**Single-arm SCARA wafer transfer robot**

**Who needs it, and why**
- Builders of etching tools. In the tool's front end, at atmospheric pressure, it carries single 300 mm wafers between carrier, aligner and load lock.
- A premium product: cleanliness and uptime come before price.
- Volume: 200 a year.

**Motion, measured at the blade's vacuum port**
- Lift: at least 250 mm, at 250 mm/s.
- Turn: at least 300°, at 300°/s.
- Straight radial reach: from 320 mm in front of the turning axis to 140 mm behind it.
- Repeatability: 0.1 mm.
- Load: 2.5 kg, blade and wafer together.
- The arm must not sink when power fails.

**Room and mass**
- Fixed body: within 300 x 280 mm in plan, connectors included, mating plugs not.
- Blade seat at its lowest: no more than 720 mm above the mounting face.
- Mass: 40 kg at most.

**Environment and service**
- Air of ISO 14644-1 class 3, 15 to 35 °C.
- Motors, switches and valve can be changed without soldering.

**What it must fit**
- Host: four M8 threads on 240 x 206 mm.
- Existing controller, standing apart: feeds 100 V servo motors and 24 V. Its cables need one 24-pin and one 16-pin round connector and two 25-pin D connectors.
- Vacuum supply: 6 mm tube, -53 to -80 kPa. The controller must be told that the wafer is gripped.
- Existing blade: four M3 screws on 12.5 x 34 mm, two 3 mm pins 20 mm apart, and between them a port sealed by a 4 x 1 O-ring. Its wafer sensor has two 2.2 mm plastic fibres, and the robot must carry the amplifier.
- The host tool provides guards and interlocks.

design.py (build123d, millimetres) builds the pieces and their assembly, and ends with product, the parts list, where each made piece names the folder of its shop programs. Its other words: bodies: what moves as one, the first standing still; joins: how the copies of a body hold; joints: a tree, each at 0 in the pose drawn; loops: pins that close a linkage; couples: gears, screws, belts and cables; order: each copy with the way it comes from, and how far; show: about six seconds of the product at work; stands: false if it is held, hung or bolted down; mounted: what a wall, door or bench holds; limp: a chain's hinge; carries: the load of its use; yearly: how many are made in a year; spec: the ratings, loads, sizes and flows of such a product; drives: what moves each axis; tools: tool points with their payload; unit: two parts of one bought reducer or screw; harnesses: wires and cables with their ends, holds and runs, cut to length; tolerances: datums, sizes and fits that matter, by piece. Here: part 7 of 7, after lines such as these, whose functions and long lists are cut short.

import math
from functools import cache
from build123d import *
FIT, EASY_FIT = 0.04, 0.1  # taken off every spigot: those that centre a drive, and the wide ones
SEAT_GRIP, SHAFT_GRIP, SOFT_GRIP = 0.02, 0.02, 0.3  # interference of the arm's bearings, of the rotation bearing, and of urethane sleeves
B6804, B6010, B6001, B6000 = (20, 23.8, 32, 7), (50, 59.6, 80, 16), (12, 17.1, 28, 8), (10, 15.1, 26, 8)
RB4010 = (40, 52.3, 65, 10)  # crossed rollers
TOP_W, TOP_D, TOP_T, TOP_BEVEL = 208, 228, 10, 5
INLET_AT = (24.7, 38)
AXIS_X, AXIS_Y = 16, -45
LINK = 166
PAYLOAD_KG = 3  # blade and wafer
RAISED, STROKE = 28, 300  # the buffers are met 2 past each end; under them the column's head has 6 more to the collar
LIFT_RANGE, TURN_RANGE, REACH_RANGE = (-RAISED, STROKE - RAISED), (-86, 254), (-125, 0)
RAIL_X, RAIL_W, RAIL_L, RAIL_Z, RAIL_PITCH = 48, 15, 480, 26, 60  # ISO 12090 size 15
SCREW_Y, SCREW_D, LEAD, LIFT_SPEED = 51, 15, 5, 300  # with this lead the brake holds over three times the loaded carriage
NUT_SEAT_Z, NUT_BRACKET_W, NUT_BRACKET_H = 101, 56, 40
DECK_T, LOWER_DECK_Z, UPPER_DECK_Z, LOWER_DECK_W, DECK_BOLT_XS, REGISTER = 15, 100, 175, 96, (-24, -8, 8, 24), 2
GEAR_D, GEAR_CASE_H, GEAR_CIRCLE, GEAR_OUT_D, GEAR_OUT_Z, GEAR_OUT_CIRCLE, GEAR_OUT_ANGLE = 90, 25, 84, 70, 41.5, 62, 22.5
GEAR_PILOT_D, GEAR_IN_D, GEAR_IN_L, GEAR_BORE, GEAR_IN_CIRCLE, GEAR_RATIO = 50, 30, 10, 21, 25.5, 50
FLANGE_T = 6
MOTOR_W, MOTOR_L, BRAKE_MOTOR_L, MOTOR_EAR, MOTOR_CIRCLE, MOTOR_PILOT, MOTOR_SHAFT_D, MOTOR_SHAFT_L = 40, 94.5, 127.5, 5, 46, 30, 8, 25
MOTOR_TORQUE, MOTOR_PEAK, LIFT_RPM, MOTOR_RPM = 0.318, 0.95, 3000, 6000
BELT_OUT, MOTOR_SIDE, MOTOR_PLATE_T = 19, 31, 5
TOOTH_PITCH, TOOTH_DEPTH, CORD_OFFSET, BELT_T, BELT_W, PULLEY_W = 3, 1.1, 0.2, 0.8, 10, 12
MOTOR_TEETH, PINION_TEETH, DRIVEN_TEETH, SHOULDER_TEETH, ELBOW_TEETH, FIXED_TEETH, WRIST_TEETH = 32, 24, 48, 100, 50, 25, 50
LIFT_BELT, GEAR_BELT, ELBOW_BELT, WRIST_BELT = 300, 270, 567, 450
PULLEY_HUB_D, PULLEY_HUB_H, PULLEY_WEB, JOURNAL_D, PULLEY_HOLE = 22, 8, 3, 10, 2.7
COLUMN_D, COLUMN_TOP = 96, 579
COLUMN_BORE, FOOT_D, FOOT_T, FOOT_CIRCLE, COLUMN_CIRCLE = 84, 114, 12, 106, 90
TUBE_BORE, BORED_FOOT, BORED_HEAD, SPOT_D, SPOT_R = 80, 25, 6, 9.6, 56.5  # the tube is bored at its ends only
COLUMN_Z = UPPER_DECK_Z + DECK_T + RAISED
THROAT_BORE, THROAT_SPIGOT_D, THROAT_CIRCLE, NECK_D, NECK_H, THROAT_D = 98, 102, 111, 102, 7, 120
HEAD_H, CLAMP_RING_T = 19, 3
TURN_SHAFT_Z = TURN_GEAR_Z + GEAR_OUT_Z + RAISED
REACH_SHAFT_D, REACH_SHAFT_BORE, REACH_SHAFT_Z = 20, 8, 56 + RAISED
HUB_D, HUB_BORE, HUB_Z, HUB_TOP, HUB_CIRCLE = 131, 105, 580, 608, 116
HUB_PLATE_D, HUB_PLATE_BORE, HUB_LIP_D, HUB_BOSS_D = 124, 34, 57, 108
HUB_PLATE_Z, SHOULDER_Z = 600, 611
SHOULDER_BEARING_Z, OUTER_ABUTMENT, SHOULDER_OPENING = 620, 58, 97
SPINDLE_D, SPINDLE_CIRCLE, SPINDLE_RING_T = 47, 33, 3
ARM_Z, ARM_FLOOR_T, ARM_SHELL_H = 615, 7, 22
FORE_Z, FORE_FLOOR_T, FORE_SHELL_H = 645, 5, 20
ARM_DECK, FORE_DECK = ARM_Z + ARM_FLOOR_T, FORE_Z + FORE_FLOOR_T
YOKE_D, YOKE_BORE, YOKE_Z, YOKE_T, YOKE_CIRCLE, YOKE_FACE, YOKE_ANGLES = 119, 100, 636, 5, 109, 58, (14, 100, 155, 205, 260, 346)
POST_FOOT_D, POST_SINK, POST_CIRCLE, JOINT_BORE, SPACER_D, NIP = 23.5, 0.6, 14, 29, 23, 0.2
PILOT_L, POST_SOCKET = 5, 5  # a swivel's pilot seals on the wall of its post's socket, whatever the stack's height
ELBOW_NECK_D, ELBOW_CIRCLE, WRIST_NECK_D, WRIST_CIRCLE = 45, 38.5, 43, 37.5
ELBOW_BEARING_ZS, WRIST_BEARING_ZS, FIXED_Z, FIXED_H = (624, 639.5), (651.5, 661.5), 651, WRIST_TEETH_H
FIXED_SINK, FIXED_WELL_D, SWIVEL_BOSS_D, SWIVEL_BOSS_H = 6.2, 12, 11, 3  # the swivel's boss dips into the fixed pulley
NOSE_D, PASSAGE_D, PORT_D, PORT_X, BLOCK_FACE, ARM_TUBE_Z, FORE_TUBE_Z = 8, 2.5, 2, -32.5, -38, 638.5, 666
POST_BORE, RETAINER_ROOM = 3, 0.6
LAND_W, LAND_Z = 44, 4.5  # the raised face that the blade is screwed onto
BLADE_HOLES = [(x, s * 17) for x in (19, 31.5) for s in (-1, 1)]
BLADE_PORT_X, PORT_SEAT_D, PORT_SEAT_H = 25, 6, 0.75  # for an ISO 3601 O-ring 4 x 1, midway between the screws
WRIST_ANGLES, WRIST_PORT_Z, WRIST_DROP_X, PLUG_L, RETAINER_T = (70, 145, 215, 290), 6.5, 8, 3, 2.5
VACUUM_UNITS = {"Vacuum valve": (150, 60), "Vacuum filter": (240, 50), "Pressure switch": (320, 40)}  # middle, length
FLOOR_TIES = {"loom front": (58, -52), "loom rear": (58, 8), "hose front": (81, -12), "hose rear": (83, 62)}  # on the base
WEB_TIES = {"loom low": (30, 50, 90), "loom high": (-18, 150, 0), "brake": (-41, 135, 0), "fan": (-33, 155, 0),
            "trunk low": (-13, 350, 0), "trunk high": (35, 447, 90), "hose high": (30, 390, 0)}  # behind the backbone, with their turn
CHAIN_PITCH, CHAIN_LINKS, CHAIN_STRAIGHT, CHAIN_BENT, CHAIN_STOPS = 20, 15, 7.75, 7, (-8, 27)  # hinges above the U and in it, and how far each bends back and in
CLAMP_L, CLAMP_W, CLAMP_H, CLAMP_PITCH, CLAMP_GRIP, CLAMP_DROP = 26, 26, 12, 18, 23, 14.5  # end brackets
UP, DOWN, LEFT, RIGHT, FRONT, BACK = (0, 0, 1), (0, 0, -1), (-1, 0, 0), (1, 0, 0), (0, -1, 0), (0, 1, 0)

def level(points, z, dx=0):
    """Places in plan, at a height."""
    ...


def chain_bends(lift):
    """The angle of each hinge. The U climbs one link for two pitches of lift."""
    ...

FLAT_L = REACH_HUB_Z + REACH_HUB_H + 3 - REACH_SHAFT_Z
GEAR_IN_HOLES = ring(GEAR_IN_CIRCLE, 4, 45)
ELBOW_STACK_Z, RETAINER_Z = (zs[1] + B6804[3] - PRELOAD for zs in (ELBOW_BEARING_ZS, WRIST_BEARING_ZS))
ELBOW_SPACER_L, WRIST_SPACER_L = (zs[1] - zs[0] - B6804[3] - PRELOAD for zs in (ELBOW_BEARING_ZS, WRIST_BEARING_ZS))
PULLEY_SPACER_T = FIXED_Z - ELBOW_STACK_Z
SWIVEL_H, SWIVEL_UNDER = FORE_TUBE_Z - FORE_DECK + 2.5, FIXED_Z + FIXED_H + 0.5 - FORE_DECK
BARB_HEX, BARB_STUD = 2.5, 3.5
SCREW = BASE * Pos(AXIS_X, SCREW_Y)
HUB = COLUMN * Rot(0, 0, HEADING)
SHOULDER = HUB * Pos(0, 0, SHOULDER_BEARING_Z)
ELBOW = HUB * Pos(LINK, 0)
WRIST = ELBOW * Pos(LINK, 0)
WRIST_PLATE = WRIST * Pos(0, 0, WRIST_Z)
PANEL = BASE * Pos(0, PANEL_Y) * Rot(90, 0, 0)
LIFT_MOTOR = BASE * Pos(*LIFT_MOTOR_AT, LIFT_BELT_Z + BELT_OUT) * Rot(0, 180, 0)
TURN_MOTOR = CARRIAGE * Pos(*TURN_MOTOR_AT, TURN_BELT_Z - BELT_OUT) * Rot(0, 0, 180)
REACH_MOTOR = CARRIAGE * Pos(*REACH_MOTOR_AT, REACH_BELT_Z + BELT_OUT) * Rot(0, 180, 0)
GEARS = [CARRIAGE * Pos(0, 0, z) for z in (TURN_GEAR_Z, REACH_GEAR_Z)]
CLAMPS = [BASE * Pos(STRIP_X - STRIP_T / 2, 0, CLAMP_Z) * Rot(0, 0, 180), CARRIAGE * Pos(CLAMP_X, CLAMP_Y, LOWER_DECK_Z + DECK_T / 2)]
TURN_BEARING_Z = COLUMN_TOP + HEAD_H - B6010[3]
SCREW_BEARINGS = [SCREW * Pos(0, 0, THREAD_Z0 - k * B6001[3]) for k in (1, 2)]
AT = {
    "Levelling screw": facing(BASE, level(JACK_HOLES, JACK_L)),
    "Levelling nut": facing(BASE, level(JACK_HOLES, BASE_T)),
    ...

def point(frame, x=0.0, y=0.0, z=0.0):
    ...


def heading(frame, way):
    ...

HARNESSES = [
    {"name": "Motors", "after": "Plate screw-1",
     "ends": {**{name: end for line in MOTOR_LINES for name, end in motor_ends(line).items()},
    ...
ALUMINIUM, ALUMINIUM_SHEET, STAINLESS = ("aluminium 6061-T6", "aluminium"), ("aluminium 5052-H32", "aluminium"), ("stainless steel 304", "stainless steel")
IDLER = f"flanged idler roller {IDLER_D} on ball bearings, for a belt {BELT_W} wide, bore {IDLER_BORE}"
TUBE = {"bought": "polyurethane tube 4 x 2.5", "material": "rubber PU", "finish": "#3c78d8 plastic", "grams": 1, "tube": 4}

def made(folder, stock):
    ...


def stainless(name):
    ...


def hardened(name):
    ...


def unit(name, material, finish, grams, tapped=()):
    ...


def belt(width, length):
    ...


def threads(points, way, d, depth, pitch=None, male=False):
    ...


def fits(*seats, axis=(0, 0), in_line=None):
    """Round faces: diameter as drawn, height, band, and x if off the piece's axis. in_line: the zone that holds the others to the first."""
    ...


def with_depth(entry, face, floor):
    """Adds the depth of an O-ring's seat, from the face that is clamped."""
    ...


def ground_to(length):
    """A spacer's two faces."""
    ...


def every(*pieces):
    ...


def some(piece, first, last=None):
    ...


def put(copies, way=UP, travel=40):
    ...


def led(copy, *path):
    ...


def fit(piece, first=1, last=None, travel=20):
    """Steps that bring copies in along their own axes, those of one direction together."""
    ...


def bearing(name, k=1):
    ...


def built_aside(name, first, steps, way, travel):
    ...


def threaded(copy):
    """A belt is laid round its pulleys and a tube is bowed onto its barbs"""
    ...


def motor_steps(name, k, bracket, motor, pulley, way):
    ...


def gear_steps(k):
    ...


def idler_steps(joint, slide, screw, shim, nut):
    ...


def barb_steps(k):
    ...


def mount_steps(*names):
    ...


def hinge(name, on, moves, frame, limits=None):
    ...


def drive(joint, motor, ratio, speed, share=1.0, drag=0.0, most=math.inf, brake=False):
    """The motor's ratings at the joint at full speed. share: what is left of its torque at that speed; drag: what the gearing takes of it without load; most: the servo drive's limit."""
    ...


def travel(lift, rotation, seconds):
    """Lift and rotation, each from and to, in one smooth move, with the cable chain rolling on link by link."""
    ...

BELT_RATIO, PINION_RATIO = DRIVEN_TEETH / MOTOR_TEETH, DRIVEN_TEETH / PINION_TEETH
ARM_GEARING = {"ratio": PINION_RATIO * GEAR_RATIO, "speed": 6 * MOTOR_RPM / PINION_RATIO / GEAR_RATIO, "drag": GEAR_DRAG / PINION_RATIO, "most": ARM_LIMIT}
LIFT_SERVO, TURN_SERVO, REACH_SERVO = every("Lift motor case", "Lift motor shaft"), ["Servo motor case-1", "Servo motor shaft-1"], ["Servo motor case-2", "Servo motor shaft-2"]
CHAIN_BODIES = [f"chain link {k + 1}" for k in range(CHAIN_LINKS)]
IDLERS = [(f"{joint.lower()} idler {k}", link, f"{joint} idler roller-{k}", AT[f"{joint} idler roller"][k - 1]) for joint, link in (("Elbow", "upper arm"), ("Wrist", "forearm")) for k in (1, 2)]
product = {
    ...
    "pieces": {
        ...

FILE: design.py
        "Skirt screw": stainless("ISO10642 M3x12"),
        "Elbow post": made("elbow_post", STAINLESS),
        "Elbow post screw": stainless("ISO10642 M3x12"),
        "Elbow spacer": made("elbow_spacer", STAINLESS),
        "Pulley spacer": made("pulley_spacer", STAINLESS),
        "Timing pin": stainless("ISO2338 2.5x12"),
        "Elbow pulley": made("elbow_pulley", ALUMINIUM),
        "Fixed pulley": made("fixed_pulley", ALUMINIUM),
        "Fixed pulley screw": stainless("ISO4762 M2.5x16"),
        "Elbow belt": belt(BELT_W, ELBOW_BELT),
        "Elbow idler slide": made("elbow_idler_slide", STAINLESS),
        "Elbow slide screw": stainless("ISO7380 M4x8"),
        "Idler slide": made("idler_slide", STAINLESS),
        "Slide screw": stainless("ISO7380 M3x5"),
        "Elbow idler sleeve": unit(IDLER, "stainless steel 440C", "stainless steel", 3),
        "Elbow idler roller": unit(IDLER, "stainless steel 440C", "stainless steel", 22),
        "Elbow idler stud": hardened("STUD M5x20"),
        "Elbow idler shim": unit("shim ring DIN 988, 5 x 10 x 0.5", *STAINLESS, 0.2),
        "Elbow idler nut": stainless("ISO4035 M5"),
        "Wrist idler sleeve": unit(IDLER, "stainless steel 440C", "stainless steel", 3),
        "Wrist idler roller": unit(IDLER, "stainless steel 440C", "stainless steel", 22),
        "Wrist idler stud": hardened("STUD M5x18"),
        "Idler shim": unit("shim ring DIN 988, 5 x 10 x 1.5", *STAINLESS, 0.7),
        "Idler nut": stainless("ISO4035 M5"),
        "Elbow vacuum block": made("elbow_vacuum_block", ALUMINIUM),
        "Wrist vacuum block": made("wrist_vacuum_block", ALUMINIUM),
        "Vacuum block screw": stainless("ISO10642 M3x8"),
        "Wrist block screw": stainless("ISO10642 M3x6"),
        "Channel inlay": made("channel_inlay", ALUMINIUM_SHEET),
        "Port O-ring": {"bought": "ORING 3x1.5", "material": "rubber FKM"},
        "Pilot O-ring": {"bought": "ORING 5.5x1.5", "material": "rubber FKM"},
        "Swivel O-ring": {"bought": "ORING 5.5x1.5", "material": "rubber FKM"},
        "Barb": unit("barb fitting M3 for 4 x 2.5 tube", "stainless steel 303", "stainless steel", 0.5, threads([(0, 0, 0)], DOWN, 3, BARB_STUD, male=True)),
        "Barb gasket": unit("sealing washer M3", "PA6", "white plastic", 0.01),
        "Upper arm tube": TUBE,
        "Forearm tube": TUBE,
        "Forearm floor": made("forearm_floor", ALUMINIUM),
        "Elbow screw": stainless("ISO10642 M3x10"),
        "Forearm shell": made("forearm_shell", ALUMINIUM),
        "Forearm shell screw": stainless("ISO10642 M3x10"),
        "Swivel block": made("swivel_block", ALUMINIUM),
        "Swivel screw": stainless("ISO4762 M2.5x8"),
        "Wrist post": made("wrist_post", STAINLESS),
        "Wrist post screw": stainless("ISO10642 M3x10"),
        "Wrist spacer": made("wrist_spacer", STAINLESS),
        "Wrist retainer": made("wrist_retainer", STAINLESS),
        "Retainer screw": stainless("ISO10642 M2.5x8"),
        "Wrist pulley": made("wrist_pulley", ALUMINIUM),
        "Wrist belt": belt(BELT_W, WRIST_BELT),
        "Wrist plate": {**made("wrist_plate", ALUMINIUM), "threads": threads(level(BLADE_HOLES, 0), UP, 3, LAND_Z)},
        "Wrist inlay": made("wrist_inlay", ALUMINIUM_SHEET),
        "Sealing screw": stainless("ISO4026 M3x3"),
        "Blade dowel": stainless("ISO2338 3x6"),
        "Wrist screw": stainless("ISO10642 M2.5x16"),
    },
    "bodies": {
        "frame": ["Base plate-1"],
        "carriage": every("Saddle", "Guide block", "Guide screw", "Ball nut", "Nut bracket", "Nut flange screw", "Nut bracket screw", "Upper deck", "Lower deck", "Deck screw", "Deck dowel", "Lift flag", "Flag screw",
                          "Motor bracket", "Servo motor case", "Tension screw", "Gear case", "Gear case screw", "Rotation belt", "Reach belt", "Union stay", "Stay screw", "Rotary union body",
                          "Proximity switch", "Switch nut", "Column", "Cable shelf", "Cable bush", "Column foot screw", "Rotation stop screw", "Column head", "Clamp ring", "Column head screw",
                          "Rotation bearing outer ring", "Stop sleeve", "Junction board", "Moving chain bracket", "Deck comb")
        + some("Motor screw", 3, 6) + some("Tension washer", 3, 6) + some("Clamp screw", 3, 4) + some("Board spacer", 5, 6) + some("Board screw", 5, 6)
        + every("Tie mount")[-2:] + every("Tie mount screw")[-2:] + some("Clip screw", 4, 5) + ["Comb screw-5", "Lead clip-4", "Cable clip-3", "Tie post-4"],
        "hub": every("Rotation shaft", "Rotation bearing inner ring", "Hub drum", "Hub plate", "Drum screw", "Hub screw", "Shoulder pulley", "Shoulder screw", "Sensor tray", "Tab screw", "Sensor cover",
                     "Box screw", "Cable duct", "Duct clamp", "Hub earth lug", "Duct screw", "Fibre amplifier", "Amplifier screw", "Terminal block", "Terminal screw",
                     "Fibre coupler", "Shoulder bearing outer ring", "Reach stop pin", "Reach stop sleeve", "Reach switch", "Switch set screw")
        + ["Gear output-1", "Flag pin-1", "Tie post-5"] + some("Tie post", 1, 3) + some("Gear output screw", 1, 8),
        "upper arm": every("Upper arm floor", "Upper arm shell", "Upper shell screw", "Shoulder shell screw", "Upper arm lid", "Lid screw", "Reach shaft", "Reach hub", "Hub jaw", "Jaw screw",
                           "Shoulder spindle", "Shoulder bearing inner ring", "Spindle ring", "Spindle ring screw",
                           "Rotary union rotor", "Union gasket", "Yoke", "Yoke leg screw", "Yoke flange screw", "Yoke O-ring", "Skirt ring", "Skirt screw", "Elbow post", "Elbow post screw", "Elbow spacer", "Pulley spacer",
                           "Timing pin", "Fixed pulley", "Fixed pulley screw", "Elbow belt", "Elbow idler slide", "Elbow slide screw", "Elbow idler sleeve", "Elbow idler stud", "Elbow idler shim", "Elbow idler nut",
                           "Reach magnet", "Elbow vacuum block", "Vacuum block screw", "Upper arm tube")
        + ["Gear output-2", "Channel inlay-1", "Pilot O-ring-1", "Swivel O-ring-1"] + some("Gear output screw", 9, 16) + some("Arm bearing inner ring", 1, 2)
        + some("Port O-ring", 1, 2) + some("Barb", 1, 2) + some("Barb gasket", 1, 2),
        "forearm": every("Forearm floor", "Forearm shell", "Forearm shell screw", "Elbow pulley", "Elbow screw", "Swivel block", "Swivel screw", "Wrist post", "Wrist post screw", "Wrist spacer",
                         "Wrist retainer", "Retainer screw", "Wrist belt", "Idler slide", "Slide screw", "Wrist idler sleeve", "Wrist idler stud", "Idler shim", "Idler nut", "Wrist vacuum block",
                         "Wrist block screw", "Forearm tube")
        + ["Channel inlay-2", "Pilot O-ring-2", "Swivel O-ring-2"] + some("Arm bearing outer ring", 1, 2) + some("Arm bearing inner ring", 3, 4)
        + some("Port O-ring", 3, 4) + some("Barb", 3, 4) + some("Barb gasket", 3, 4),
        "wrist": every("Wrist plate", "Wrist inlay", "Sealing screw", "Blade dowel", "Wrist pulley", "Wrist screw") + some("Arm bearing outer ring", 3, 4),
        "lift screw": every("Ball screw", "Screw bearing inner ring", "Steady bearing inner ring", "Screw spacer", "Locknut", "Screw pulley") + ["Pulley set screw-4"],
        "lift rotor": ["Lift motor shaft-1", "Motor pulley-1", "Pulley set screw-1"],
        "rotation rotor": ["Servo motor shaft-1", "Rotation motor pulley-1", "Pulley set screw-2"],
        "reach rotor": ["Servo motor shaft-2", "Reach motor pulley-1", "Pulley set screw-3"],
        "rotation input": ["Gear input-1", "Gear pulley-1"] + some("Gear pulley screw", 1, 4),
        "reach input": ["Gear input-2", "Gear pulley-2"] + some("Gear pulley screw", 5, 8),
        **{name: [roller] for name, _, roller, _ in IDLERS},
        **{name: [link] for name, link in zip(CHAIN_BODIES, every("Chain link"))},
    },
    "joins": [
        ["Rating plate-1", "Front cover-1", "glue"], ["Rating plate-2", "Rear cover-1", "glue"],
        *[[dowel, "Backbone-1", "press"] for dowel in every("Backbone dowel")],
        *[[f"Deck dowel-{2 * k + j}", f"{which} deck-1", "press"] for k, which in enumerate(("Upper", "Lower")) for j in (1, 2)],
        *[[stud, slide, "press"] for stud, slide in zip(every("Elbow idler stud", "Wrist idler stud"), every("Elbow idler slide", "Idler slide"))],  # self-clinching; the ribbed head that sinks flush into the slide isn't drawn
        ["Stop sleeve-1", "Rotation stop screw-1", "press"],
        # Medium-strength threadlocker, which a key undoes; the other screws and nuts of carriage, hub and arm have it too, but aren't listed
        *[[screw, pulley, "glue"] for screw, pulley in zip(every("Pulley set screw"), ("Motor pulley-1", "Rotation motor pulley-1", "Reach motor pulley-1", "Screw pulley-1"))],
        *[[screw, f"Gear input-{k // len(GEAR_IN_HOLES) + 1}", "glue"] for k, screw in enumerate(every("Gear pulley screw"))],
        ["Locknut-1", "Ball screw-1", "glue"],
        ["Channel inlay-1", "Upper arm floor-1", "glue"], ["Channel inlay-2", "Forearm floor-1", "glue"], ["Reach magnet-1", "Yoke-1", "glue"],  # low-outgassing epoxy
        ["Wrist inlay-1", "Wrist plate-1", "glue"], ["Sealing screw-1", "Wrist plate-1", "glue"],  # the same epoxy
        *[[dowel, "Wrist plate-1", "press"] for dowel in every("Blade dowel")],
        *[[pin, strip, "press"] for pin, strip in zip(every("Strip pin"), every("Cover strip"))],
        ["Collar-1", "Throat ring-1", "clamp"],
        ["Cable bush-1", "Column-1", "snap"], ["Cable shelf-1", "Column-1", "snap"],
        ["Steady bearing inner ring-1", "Ball screw-1", "press"],
        ["Rotation bearing inner ring-1", "Rotation shaft-1", "press"],
        ["Flag pin-1", "Rotation shaft-1", "press"], ["Timing pin-1", "Elbow post-1", "press"],
        ["Reach stop pin-1", "Hub plate-1", "press"], ["Reach stop sleeve-1", "Reach stop pin-1", "press"],
        ["Shoulder spindle-1", "Reach shaft-1", "weld"],  # TIG fillet, all round
        ["Fibre coupler-1", "Cable duct-1", "glue"],  # on its adhesive base
        *[[f"Arm bearing outer ring-{2 * k + j}", f"{joint} pulley-1", "press"] for k, joint in enumerate(("Elbow", "Wrist")) for j in (1, 2)],
        *[[f"{link} tube-1", f"Barb-{2 * k + j}", "press"] for k, link in enumerate(("Upper arm", "Forearm")) for j in (1, 2)],
    ],
    "joints": [
        {"name": "lift", "type": "slide", "on": "frame", "moves": "carriage", "at": point(SCREW, z=NUT_SEAT_Z + RAISED), "axis": UP, "range": LIFT_RANGE},
        hinge("rotation", "carriage", "hub", HUB * Pos(0, 0, TURN_BEARING_Z), TURN_RANGE),
        hinge("reach", "hub", "upper arm", SHOULDER * Pos(0, 0, RB4010[3] / 2), REACH_RANGE),
        hinge("elbow", "upper arm", "forearm", ELBOW * Pos(0, 0, ELBOW_BEARING_ZS[1])),
        hinge("wrist", "forearm", "wrist", WRIST * Pos(0, 0, WRIST_BEARING_ZS[1])),
        hinge("lift screw", "frame", "lift screw", SCREW_BEARINGS[0]),
        hinge("lift motor", "frame", "lift rotor", LIFT_MOTOR),
        hinge("rotation input", "carriage", "rotation input", GEARS[0]),
        hinge("rotation motor", "carriage", "rotation rotor", TURN_MOTOR),
        hinge("reach input", "carriage", "reach input", GEARS[1]),
        hinge("reach motor", "carriage", "reach rotor", REACH_MOTOR),
        *[hinge(name, link, name, place * Pos(0, 0, 4)) for name, link, _, place in IDLERS],
        *[{**hinge(name, before, name, place, [round(stop - bend, 2) for stop in CHAIN_STOPS]), "axis": LEFT, "limp": True}
          for before, name, place, bend in zip(["frame", *CHAIN_BODIES], CHAIN_BODIES, AT["Chain link"], chain_bends(0))],
    ],
    "loops": [{"between": [CHAIN_BODIES[-1], "carriage"], "at": point(CLAMPS[1], CLAMP_L / 2, 0, -CLAMP_DROP), "axis": LEFT}],
    "couples": [
        {"follows": "lift screw", "drive": "lift", "ratio": -360 / LEAD, "between": ["Ball screw-1", "Ball nut-1"], "unit": True},
        {"follows": "lift motor", "drive": "lift screw", "ratio": BELT_RATIO, "between": ["Motor pulley-1", "Screw pulley-1"], "belt": "Lift belt-1"},
        {"follows": "rotation input", "drive": "rotation", "ratio": -GEAR_RATIO, "between": ["Gear input-1", "Gear output-1"], "unit": True},
        {"follows": "rotation motor", "drive": "rotation input", "ratio": PINION_RATIO, "between": ["Rotation motor pulley-1", "Gear pulley-1"], "belt": "Rotation belt-1"},
        # Both gears stand on the carriage, so the reach's motor also turns in step with the rotation's; only its own share is coupled here
        {"follows": "reach input", "drive": "reach", "ratio": -GEAR_RATIO, "between": ["Gear input-2", "Gear output-2"], "unit": True},
        {"follows": "reach motor", "drive": "reach input", "ratio": PINION_RATIO, "between": ["Reach motor pulley-1", "Gear pulley-2"], "belt": "Reach belt-1"},
        # Each arm belt rides on its link and walks round a pulley that is fixed to the body before it
        {"follows": "elbow", "drive": "reach", "ratio": -SHOULDER_TEETH / ELBOW_TEETH, "between": ["Elbow pulley-1", "Shoulder pulley-1"], "belt": "Elbow belt-1"},
        {"follows": "wrist", "drive": "elbow", "ratio": -FIXED_TEETH / WRIST_TEETH, "between": ["Wrist pulley-1", "Fixed pulley-1"], "belt": "Wrist belt-1"},
        # No belt is crossed: the idlers run on the belts' backs, and so turn the other way
        *[{"follows": f"{joint.lower()} idler {k}", "drive": joint.lower(), "between": [f"{joint} idler roller-{k}", f"{joint} pulley-1"], "belt": f"{joint} belt-1", "crossed": True}
          for joint in ("Elbow", "Wrist") for k in (1, 2)],
    ],
    "drives": [
        drive("lift", LIFT_SERVO, BELT_RATIO * math.tau * 1000 / LEAD, LIFT_SPEED, share=LIFT_RPM / (60 * BELT_RATIO * LIFT_SPEED / LEAD), brake=True),
        drive("rotation", TURN_SERVO, **ARM_GEARING),
        {**drive("reach", REACH_SERVO, **ARM_GEARING), "with": "rotation"},
    ],
    "tools": [{"on": "Wrist plate-1", "at": point(WRIST_PLATE, BLADE_PORT_X, 0, LAND_Z), "payload_kg": PAYLOAD_KG}],
    "harnesses": HARNESSES,
    "tolerances": {
        "Screw bracket": fits((B6001[2], B6001[3], "H7")),
        "Screw steady": fits((B6000[2], B6000[3] / 2, "H7")),
        "Screw pulley": fits((JOURNAL_D, PULLEY_W / 2, "H7")),
        **{piece: fits((MOTOR_PILOT + FIT, MOTOR_PLATE_T / 2, "H8")) for piece in ("Lift motor bracket", "Motor bracket")},
        "Upper deck": fits((GEAR_D + FIT, UPPER_DECK_Z + 1, "H7"), (GEAR_D, UPPER_DECK_Z + DECK_T - 1, "H9")),
        "Lower deck": fits((GEAR_D + FIT, LOWER_DECK_Z + 1, "H7")),
        "Gear pulley": fits((GEAR_IN_D + FIT, PULLEY_W / 2, "H7")),
        "Column": fits((GEAR_D - EASY_FIT, -1, "h8"), (COLUMN_BORE, COLUMN_TOP - COLUMN_Z - BORED_HEAD / 2, "H8")),
        "Column head": fits((B6010[2], HEAD_H / 2, "H8"), (COLUMN_BORE - FIT, -1, "h8")),
        "Top plate": fits((THROAT_SPIGOT_D, TOP_T / 2, "H10"), axis=(AXIS_X, AXIS_Y)),
        "Throat ring": fits((THROAT_SPIGOT_D - EASY_FIT, -1, "h9")),
        "Rotation shaft": fits((B6010[0] + SHAFT_GRIP, TURN_BEARING_Z + B6010[3] / 2 - TURN_SHAFT_Z, "h6"), (GEAR_PILOT_D - FIT, -1, "h7")),
        "Hub plate": fits((B6010[0] + 2 * FIT, 0, "H7"), (RB4010[2] - EASY_FIT, SHOULDER_BEARING_Z - HUB_PLATE_Z - 2, "h7"), (HUB_PLATE_D - EASY_FIT, 2, "h8")),
        "Hub drum": fits((HUB_PLATE_D, HUB_TOP - HUB_Z - 2, "H8")),
        "Shoulder pulley": fits((RB4010[2], SHOULDER_BEARING_Z - SHOULDER_Z + 1, "H7")),
        "Reach hub": fits((GEAR_PILOT_D - FIT, -1, "h7"), (REACH_SHAFT_D + FIT, FLANGE_T / 2, "H7")),
        "Reach shaft": fits((REACH_SHAFT_D, FLAT_L, "h6")),
        "Shoulder spindle": fits((REACH_SHAFT_D + FIT, 0, "H7"), (RB4010[0], RB4010[3] / 2, "h6"), (SPINDLE_D - FIT, YOKE_Z - SHOULDER_BEARING_Z - 1, "h6"), in_line=0.02),
        "Yoke": fits((SPINDLE_D, YOKE_Z - ARM_DECK - 1, "H7")),
        "Upper arm floor": fits((POST_FOOT_D, ARM_FLOOR_T - POST_SINK / 2, "H7", LINK)),
        "Forearm floor": fits((ELBOW_NECK_D, 1, "H7"), (POST_FOOT_D, FORE_FLOOR_T - POST_SINK / 2, "H7", LINK)),
        **{f"{joint} post": fits((B6804[0], B6804[3], "h7"), (POST_FOOT_D - FIT, 1, "h7"), (NOSE_D, stack - POST_SOCKET / 2, "H8"))
           for joint, stack in (("Elbow", ELBOW_STACK_Z - ARM_DECK), ("Wrist", RETAINER_Z - FORE_DECK))},
        "Pulley spacer": fits((NOSE_D - FIT, -1, "h9"), (NOSE_D - FIT, PULLEY_SPACER_T + 1, "h8"), (NOSE_D - 2 * EASY_FIT, PULLEY_SPACER_T + FIXED_H - SWIVEL_BOSS_H, "h9")),
        "Wrist retainer": fits((NOSE_D - FIT, -1, "h9"), (NOSE_D - 2 * EASY_FIT, RETAINER_T + 1, "h9")),
        "Fixed pulley": fits((NOSE_D, 1, "H8")),
        "Swivel block": fits((NOSE_D, SWIVEL_UNDER - 1, "H8")),
        "Wrist plate": with_depth(fits((B6804[2] - FIT, -1, "h9"), (NOSE_D, RETAINER_ROOM + 2, "H8")),
                                  (BLADE_PORT_X, PORT_SEAT_D, LAND_Z), (BLADE_PORT_X, (PORT_D + PORT_SEAT_D) / 4, LAND_Z - PORT_SEAT_H)),
        **{f"{joint} pulley": fits(*[(B6804[2] - SEAT_GRIP, z - zs[0] + 1, "H6") for z in zs], *neck)
           for joint, zs, neck in (("Elbow", ELBOW_BEARING_ZS, [(ELBOW_NECK_D - FIT, FORE_Z - ELBOW_BEARING_ZS[0], "h7")]), ("Wrist", WRIST_BEARING_ZS, []))},
        **{f"{joint} spacer": ground_to(length) for joint, length in (("Elbow", ELBOW_SPACER_L), ("Wrist", WRIST_SPACER_L))},
    },
    "carries": [{"on": ["Wrist plate-1"], "newtons": round(9.81 * PAYLOAD_KG)}],
    "stands": False,
    "mounted": ["Base plate-1"],
    "order": [
        {"put": ["Base plate-1"]},
        *fit("Levelling screw"), *fit("Levelling nut"),
        put("Earth stud-1"), put("Earth nut-1"), put("Earth lug-1"), put("Earth washer-1"), put("Earth nut-2"),
        *mount_steps(*FLOOR_TIES),
        *built_aside("backbone", ["Backbone-1"], fit("Backbone dowel"), UP, 40), *fit("Backbone screw", 1, 4),
        put(every("Foot block")), *fit("Foot block screw"), *fit("Buffer", 1, 2),
        *built_aside("fan", ["Fan bracket-1"], [put("Exhaust fan-1", RIGHT), *fit("Fan washer"), *fit("Fan screw", travel=25)], UP, 40), *fit("Fan bracket screw"),
        put(every("Guide rail"), FRONT), *fit("Rail screw", travel=30),
        *built_aside("ball screw", ["Ball screw-1", "Ball nut-1"], [
            put("Nut bracket-1", UP, 350), *fit("Nut flange screw", travel=25),
            put("Bearing cap-1", DOWN, 60), put(bearing("Screw", 1), DOWN, 60), put(bearing("Screw", 2), DOWN, 60), put("Screw bracket-1", DOWN, 60), *fit("Cap screw", 1, 4),
            put("Screw spacer-1", DOWN), put("Locknut-1", DOWN), put("Screw pulley-1", DOWN), *fit("Pulley set screw", 4, 4, 10),
            put("Bearing cap-2"), put(bearing("Steady")), put("Screw steady-1"), *fit("Cap screw", 5, 8)], FRONT, 80),
        *fit("Bracket screw", travel=55),
        # The lift belt slides flat under the screw's pulley and stands up in the web's relief; the motor, still loose, is set into its other end
        *motor_steps("lift drive", 1, "Lift motor bracket-1", LIFT_SERVO, "Motor pulley-1", UP), threaded("Lift belt-1"), *fit("Tension washer", 1, 2), *fit("Lift tension screw", travel=40),

        *built_aside("carriage", ["Saddle-1"], [
            put(every("Guide block"), BACK), *fit("Guide screw"),
            *built_aside("rotation gear", ["Upper deck-1"], [*fit("Deck dowel", 1, 2), *mount_steps("upper deck"), *gear_steps(1)], FRONT, 130), *fit("Deck screw", 1, 4, 30),
            *built_aside("reach gear", ["Lower deck-1"], [
                *fit("Deck dowel", 3, 4), *gear_steps(2), put("Reach hub-1"), *fit("Gear output screw", 9, 16), put("Hub jaw-1")], FRONT, 130),
            *fit("Deck screw", 5, 8, 30), put("Lift flag-1", RIGHT), *fit("Flag screw"), *mount_steps("saddle")], UP, RAIL_L),
        {"put": every("Nut bracket screw"), "path": [(0, -21, 0), (-150, 0, 0)]},
        *motor_steps("rotation drive", 2, "Motor bracket-1", TURN_SERVO, "Rotation motor pulley-1", LEFT), *motor_steps("reach drive", 3, "Motor bracket-2", REACH_SERVO, "Reach motor pulley-1", LEFT),
        *fit("Tension washer", 3, 6, 5), *fit("Tension screw", travel=26), threaded("Rotation belt-1"), threaded("Reach belt-1"),
        put("Rotation shaft-1"), *fit("Gear output screw", 1, 8), *fit("Flag pin", travel=14), *fit("Tie post", 1, 3),
        # The sensor cable's turns stretch past the shaft's top, so its end goes through the bush from the open foot, before the column is lowered
        *built_aside("column", ["Column-1"], [*fit("Tie post", 4, 4), put("Cable shelf-1", DOWN), *fit("Cable bush"), *fit("Rotation stop screw", travel=25), *fit("Stop sleeve")], UP, 400), *fit("Column foot screw", travel=25),
        *fit("Proximity switch"), *fit("Switch nut"),
        put(every("Lift limit switch"), RIGHT), *fit("Switch screw"), *mount_steps(*WEB_TIES, "rib"),
        *fit("Board spacer", 1, 4), put("Interface board-1", BACK), *fit("Board screw", 1, 4),
        put(every(*VACUUM_UNITS), BACK), *fit("Valve screw", travel=25), *fit("Filter screw"), *fit("Lead clip", 1, 3), *fit("Clip screw", 1, 3),
        put("Moving chain bracket-1", RIGHT), *fit("Clamp screw", 3, 4, 30),
        *built_aside("left strip", ["Cover strip-1"], mount_steps("fan low", "fan high"), LEFT, 60),
        *built_aside("right strip", ["Cover strip-2"], [
            put(["Fixed chain bracket-1", "Loop guide-1"], LEFT), *fit("Clamp screw", 1, 2, 30), *fit("Loop guide screw")], RIGHT, 60),
        *fit("Strip foot screw"), *fit("Strip pin"), *map(threaded, every("Chain link")),  # the chain comes as one length and snaps onto its brackets
        *built_aside("top", ["Top plate-1"], [put("Throat ring-1"), *fit("Throat screw"), put(every("Head block"), DOWN), *fit("Block screw", travel=25), *fit("Buffer", 3, 4)], UP, 120),
        *fit("Backbone screw", 5, 8, 25),
        put("Collar-1", UP, 70), *fit("Collar washer"), *fit("Collar screw", travel=30),
        put("Column head-1"), put(bearing("Rotation")), put("Clamp ring-1"), *fit("Column head screw", travel=35),
        *built_aside("hub", ["Hub drum-1"], [
            put("Sensor tray-1", heading(HUB, RIGHT)), *fit("Tab screw"), put("Hub plate-1"), *fit("Drum screw", travel=30), put("Reach stop pin-1"), put("Reach stop sleeve-1"),
            put(["Cable duct-1", "Fibre amplifier-1", "Terminal block-1"]), put("Duct clamp-1"), put("Hub earth lug-1"), *fit("Duct screw"),
            *fit("Amplifier screw"), *fit("Terminal screw"), *fit("Tie post", 5), put("Fibre coupler-1")], UP, 40),
        *fit("Hub screw"),
        *built_aside("shoulder", ["Reach shaft-1"], [
            put("Shoulder spindle-1"), put(bearing("Shoulder"), DOWN, 570), put("Spindle ring-1", DOWN, 550), *fit("Spindle ring screw")], UP, 550),
        *built_aside("shoulder pulley", ["Shoulder pulley-1"], [put("Reach switch-1"), *fit("Switch set screw", travel=10)], UP, 40),
        *fit("Shoulder screw", travel=35), *fit("Jaw screw", travel=30),
        put("Sensor cover-1"), *fit("Box screw"),  # once the terminal block is wired
        *fit("Board spacer", 5), put("Junction board-1", FRONT), *fit("Board screw", 5), *fit("Lead clip", 4), *fit("Cable clip", 3), *fit("Clip screw", 4),
        put("Union gasket-1", DOWN, 15), put(every("Rotary union body", "Rotary union rotor"), DOWN, 15), put("Union stay-1", DOWN, 10), *fit("Stay screw", travel=10),
        put("Yoke O-ring-1"),
        *built_aside("upper arm", ["Upper arm floor-1"], [
            put("Skirt ring-1", DOWN), *fit("Skirt screw"), *fit("Channel inlay", 1, 1), *fit("Port O-ring", 1, 2), *built_aside("elbow post", ["Elbow post-1"], [put("Timing pin-1")], UP, 40), *fit("Elbow post screw"),
            *built_aside("elbow pulley", ["Elbow pulley-1"], [put(bearing("Arm", 1), DOWN), put("Elbow spacer-1"), put(bearing("Arm", 2))], UP, 40),
            put("Elbow vacuum block-1"), *fit("Vacuum block screw"), *barb_steps(2),
            *idler_steps("Elbow", "Elbow idler slide", "Elbow slide screw", "Elbow idler shim", "Elbow idler nut")], UP, 40),
        threaded("Elbow belt-1"), *built_aside("yoke", ["Yoke-1"], [put("Reach magnet-1", DOWN)], UP, 40),
        *fit("Yoke flange screw"), *fit("Yoke leg screw", travel=30), *barb_steps(1), threaded("Upper arm tube-1"),
        put("Upper arm shell-1"), *fit("Upper shell screw", travel=13), *fit("Shoulder shell screw", travel=30),
        *built_aside("forearm", ["Forearm floor-1"], [
            *fit("Channel inlay", 2, 2), *fit("Port O-ring", 3, 4), put("Wrist post-1"), *fit("Wrist post screw"),
            *built_aside("wrist pulley", ["Wrist pulley-1"], [put(bearing("Arm", 3), DOWN), put("Wrist spacer-1"), put(bearing("Arm", 4))], UP, 40),
            *built_aside("wrist retainer", ["Wrist retainer-1"], [put("Pilot O-ring-2", DOWN, 20)], UP, 40), *fit("Retainer screw"), *fit("Swivel O-ring", 2, 2),
            put("Wrist vacuum block-1"), *fit("Wrist block screw"), *barb_steps(4),
            *idler_steps("Wrist", "Idler slide", "Slide screw", "Idler shim", "Idler nut")], UP, 40),
        *fit("Elbow screw"), *built_aside("pulley spacer", ["Pulley spacer-1"], [put("Pilot O-ring-1", DOWN, 20)], UP, 40), put("Fixed pulley-1"),
        *fit("Fixed pulley screw"), *fit("Swivel O-ring", 1, 1), threaded("Wrist belt-1"),
        put("Swivel block-1"), *fit("Swivel screw", travel=25), *barb_steps(3), threaded("Forearm tube-1"),
        put("Forearm shell-1"), *fit("Forearm shell screw", travel=12),
        *built_aside("wrist plate", ["Wrist plate-1"], [put("Wrist inlay-1", DOWN), *fit("Sealing screw"), *fit("Blade dowel")], UP, 40), *fit("Wrist screw"),
        put("Upper arm lid-1"), *fit("Lid screw"),  # once the idlers have set the arm straight
        *built_aside("connector frame", ["Connector frame-1"], [*fit("Tie plate spacer"), put("Tie plate-1", BACK), *fit("Tie plate screw"), *mount_steps("frame")], FRONT, 40),
        *fit("Frame screw", travel=25),
        # The harnesses are soldered to the connectors on the bench, and go through the frame's window with their plugs first
        *built_aside("connector plate", ["Connector plate-1"], [
            put(every("Motor connector", "Motor connector insert"), BACK), put(every("Supply connector", "Supply connector insert"), BACK), *fit("Connector screw"),
            put(every("D connector", "D connector insert"), BACK), *fit("Jack post"), put(every("Vacuum inlet fitting", "Release ring"), FRONT), put("Inlet nut-1", BACK)], FRONT, 40),
        *fit("Plate screw"),
        *fit("Comb seat", travel=10), put("Clip spacer-1", RIGHT), *fit("Cable clip", 1, 1), *fit("Cable clip", 2, 2), *fit("Gate clip screw", travel=30),
        # Each comb is snapped onto its lines where the hand has room, and slid along them to its seat
        led("Band comb-1", (0, 20, 0), (60, 0, 0)), led("Band comb-2", (0, 35, 0), (30, 0, 0)), led("Deck comb-1", (0, 0, 20), (0, -30, 0), (60, 0, 0)),
        *fit("Band comb", 3, travel=10), *fit("Head comb", travel=10), *fit("Twin comb", travel=10),
        led("Frame comb screw-1", (0, 35, 0), (60, 0, 0)), led("Comb screw-3", (14, 0, 0), (0, -37, 0), (-40, 0, 0)), led("Comb screw-5", (16, 0, 0), (0, -15, 0), (40, 0, 0)),
        *fit("Comb screw", 1, 2, 14), *fit("Comb screw", 4, 4, 14), *fit("Riser screw", travel=35),
        *fit("Guard spacer"), put("Cable guard-1", LEFT, 8), *fit("Guard screw"),  # once the harness is laid and tested
        put("Front cover-1", FRONT, 130), *fit("Rating plate", 1, 1),
        put("Rear cover-1", BACK, 130), *fit("Rating plate", 2, 2), *fit("Cover screw", travel=9),
    ],
    "show": [
        {"move": {"reach": -118}, "seconds": 1},
        *travel((0, 230), (0, 174), 1.3),
        {"move": {"reach": -15}, "seconds": 0.9},
        *travel((230, 240), (174, 174), 0.3),
        {"move": {"reach": -118}, "seconds": 0.9},
        *travel((240, 10), (174, 0), 1.3),
        {"move": {"reach": 0}, "seconds": 1},
        *travel((10, 0), (0, 0), 0.3),
    ],
    "spec": {
        "grams": 30000,
        "wafer": 300, "watts": 200, "volts": 100, "range_c": [15, 35],
        "mates": [["Base plate-1", "four holes of 9 on 240 x 206"], ["Wrist plate-1", "M3"], ["Vacuum inlet fitting-1", "push-in 6"], *[[plug, "D-sub 25"] for plug in every("D connector")]],
        "flows": [{"of": "air", "bar": -0.8, "in": point(WRIST_PLATE, BLADE_PORT_X, 0, LAND_Z - PORT_SEAT_H - 0.5), "out": point(PANEL, *INLET_AT, 2), "bore": 1.5}],
    },
}
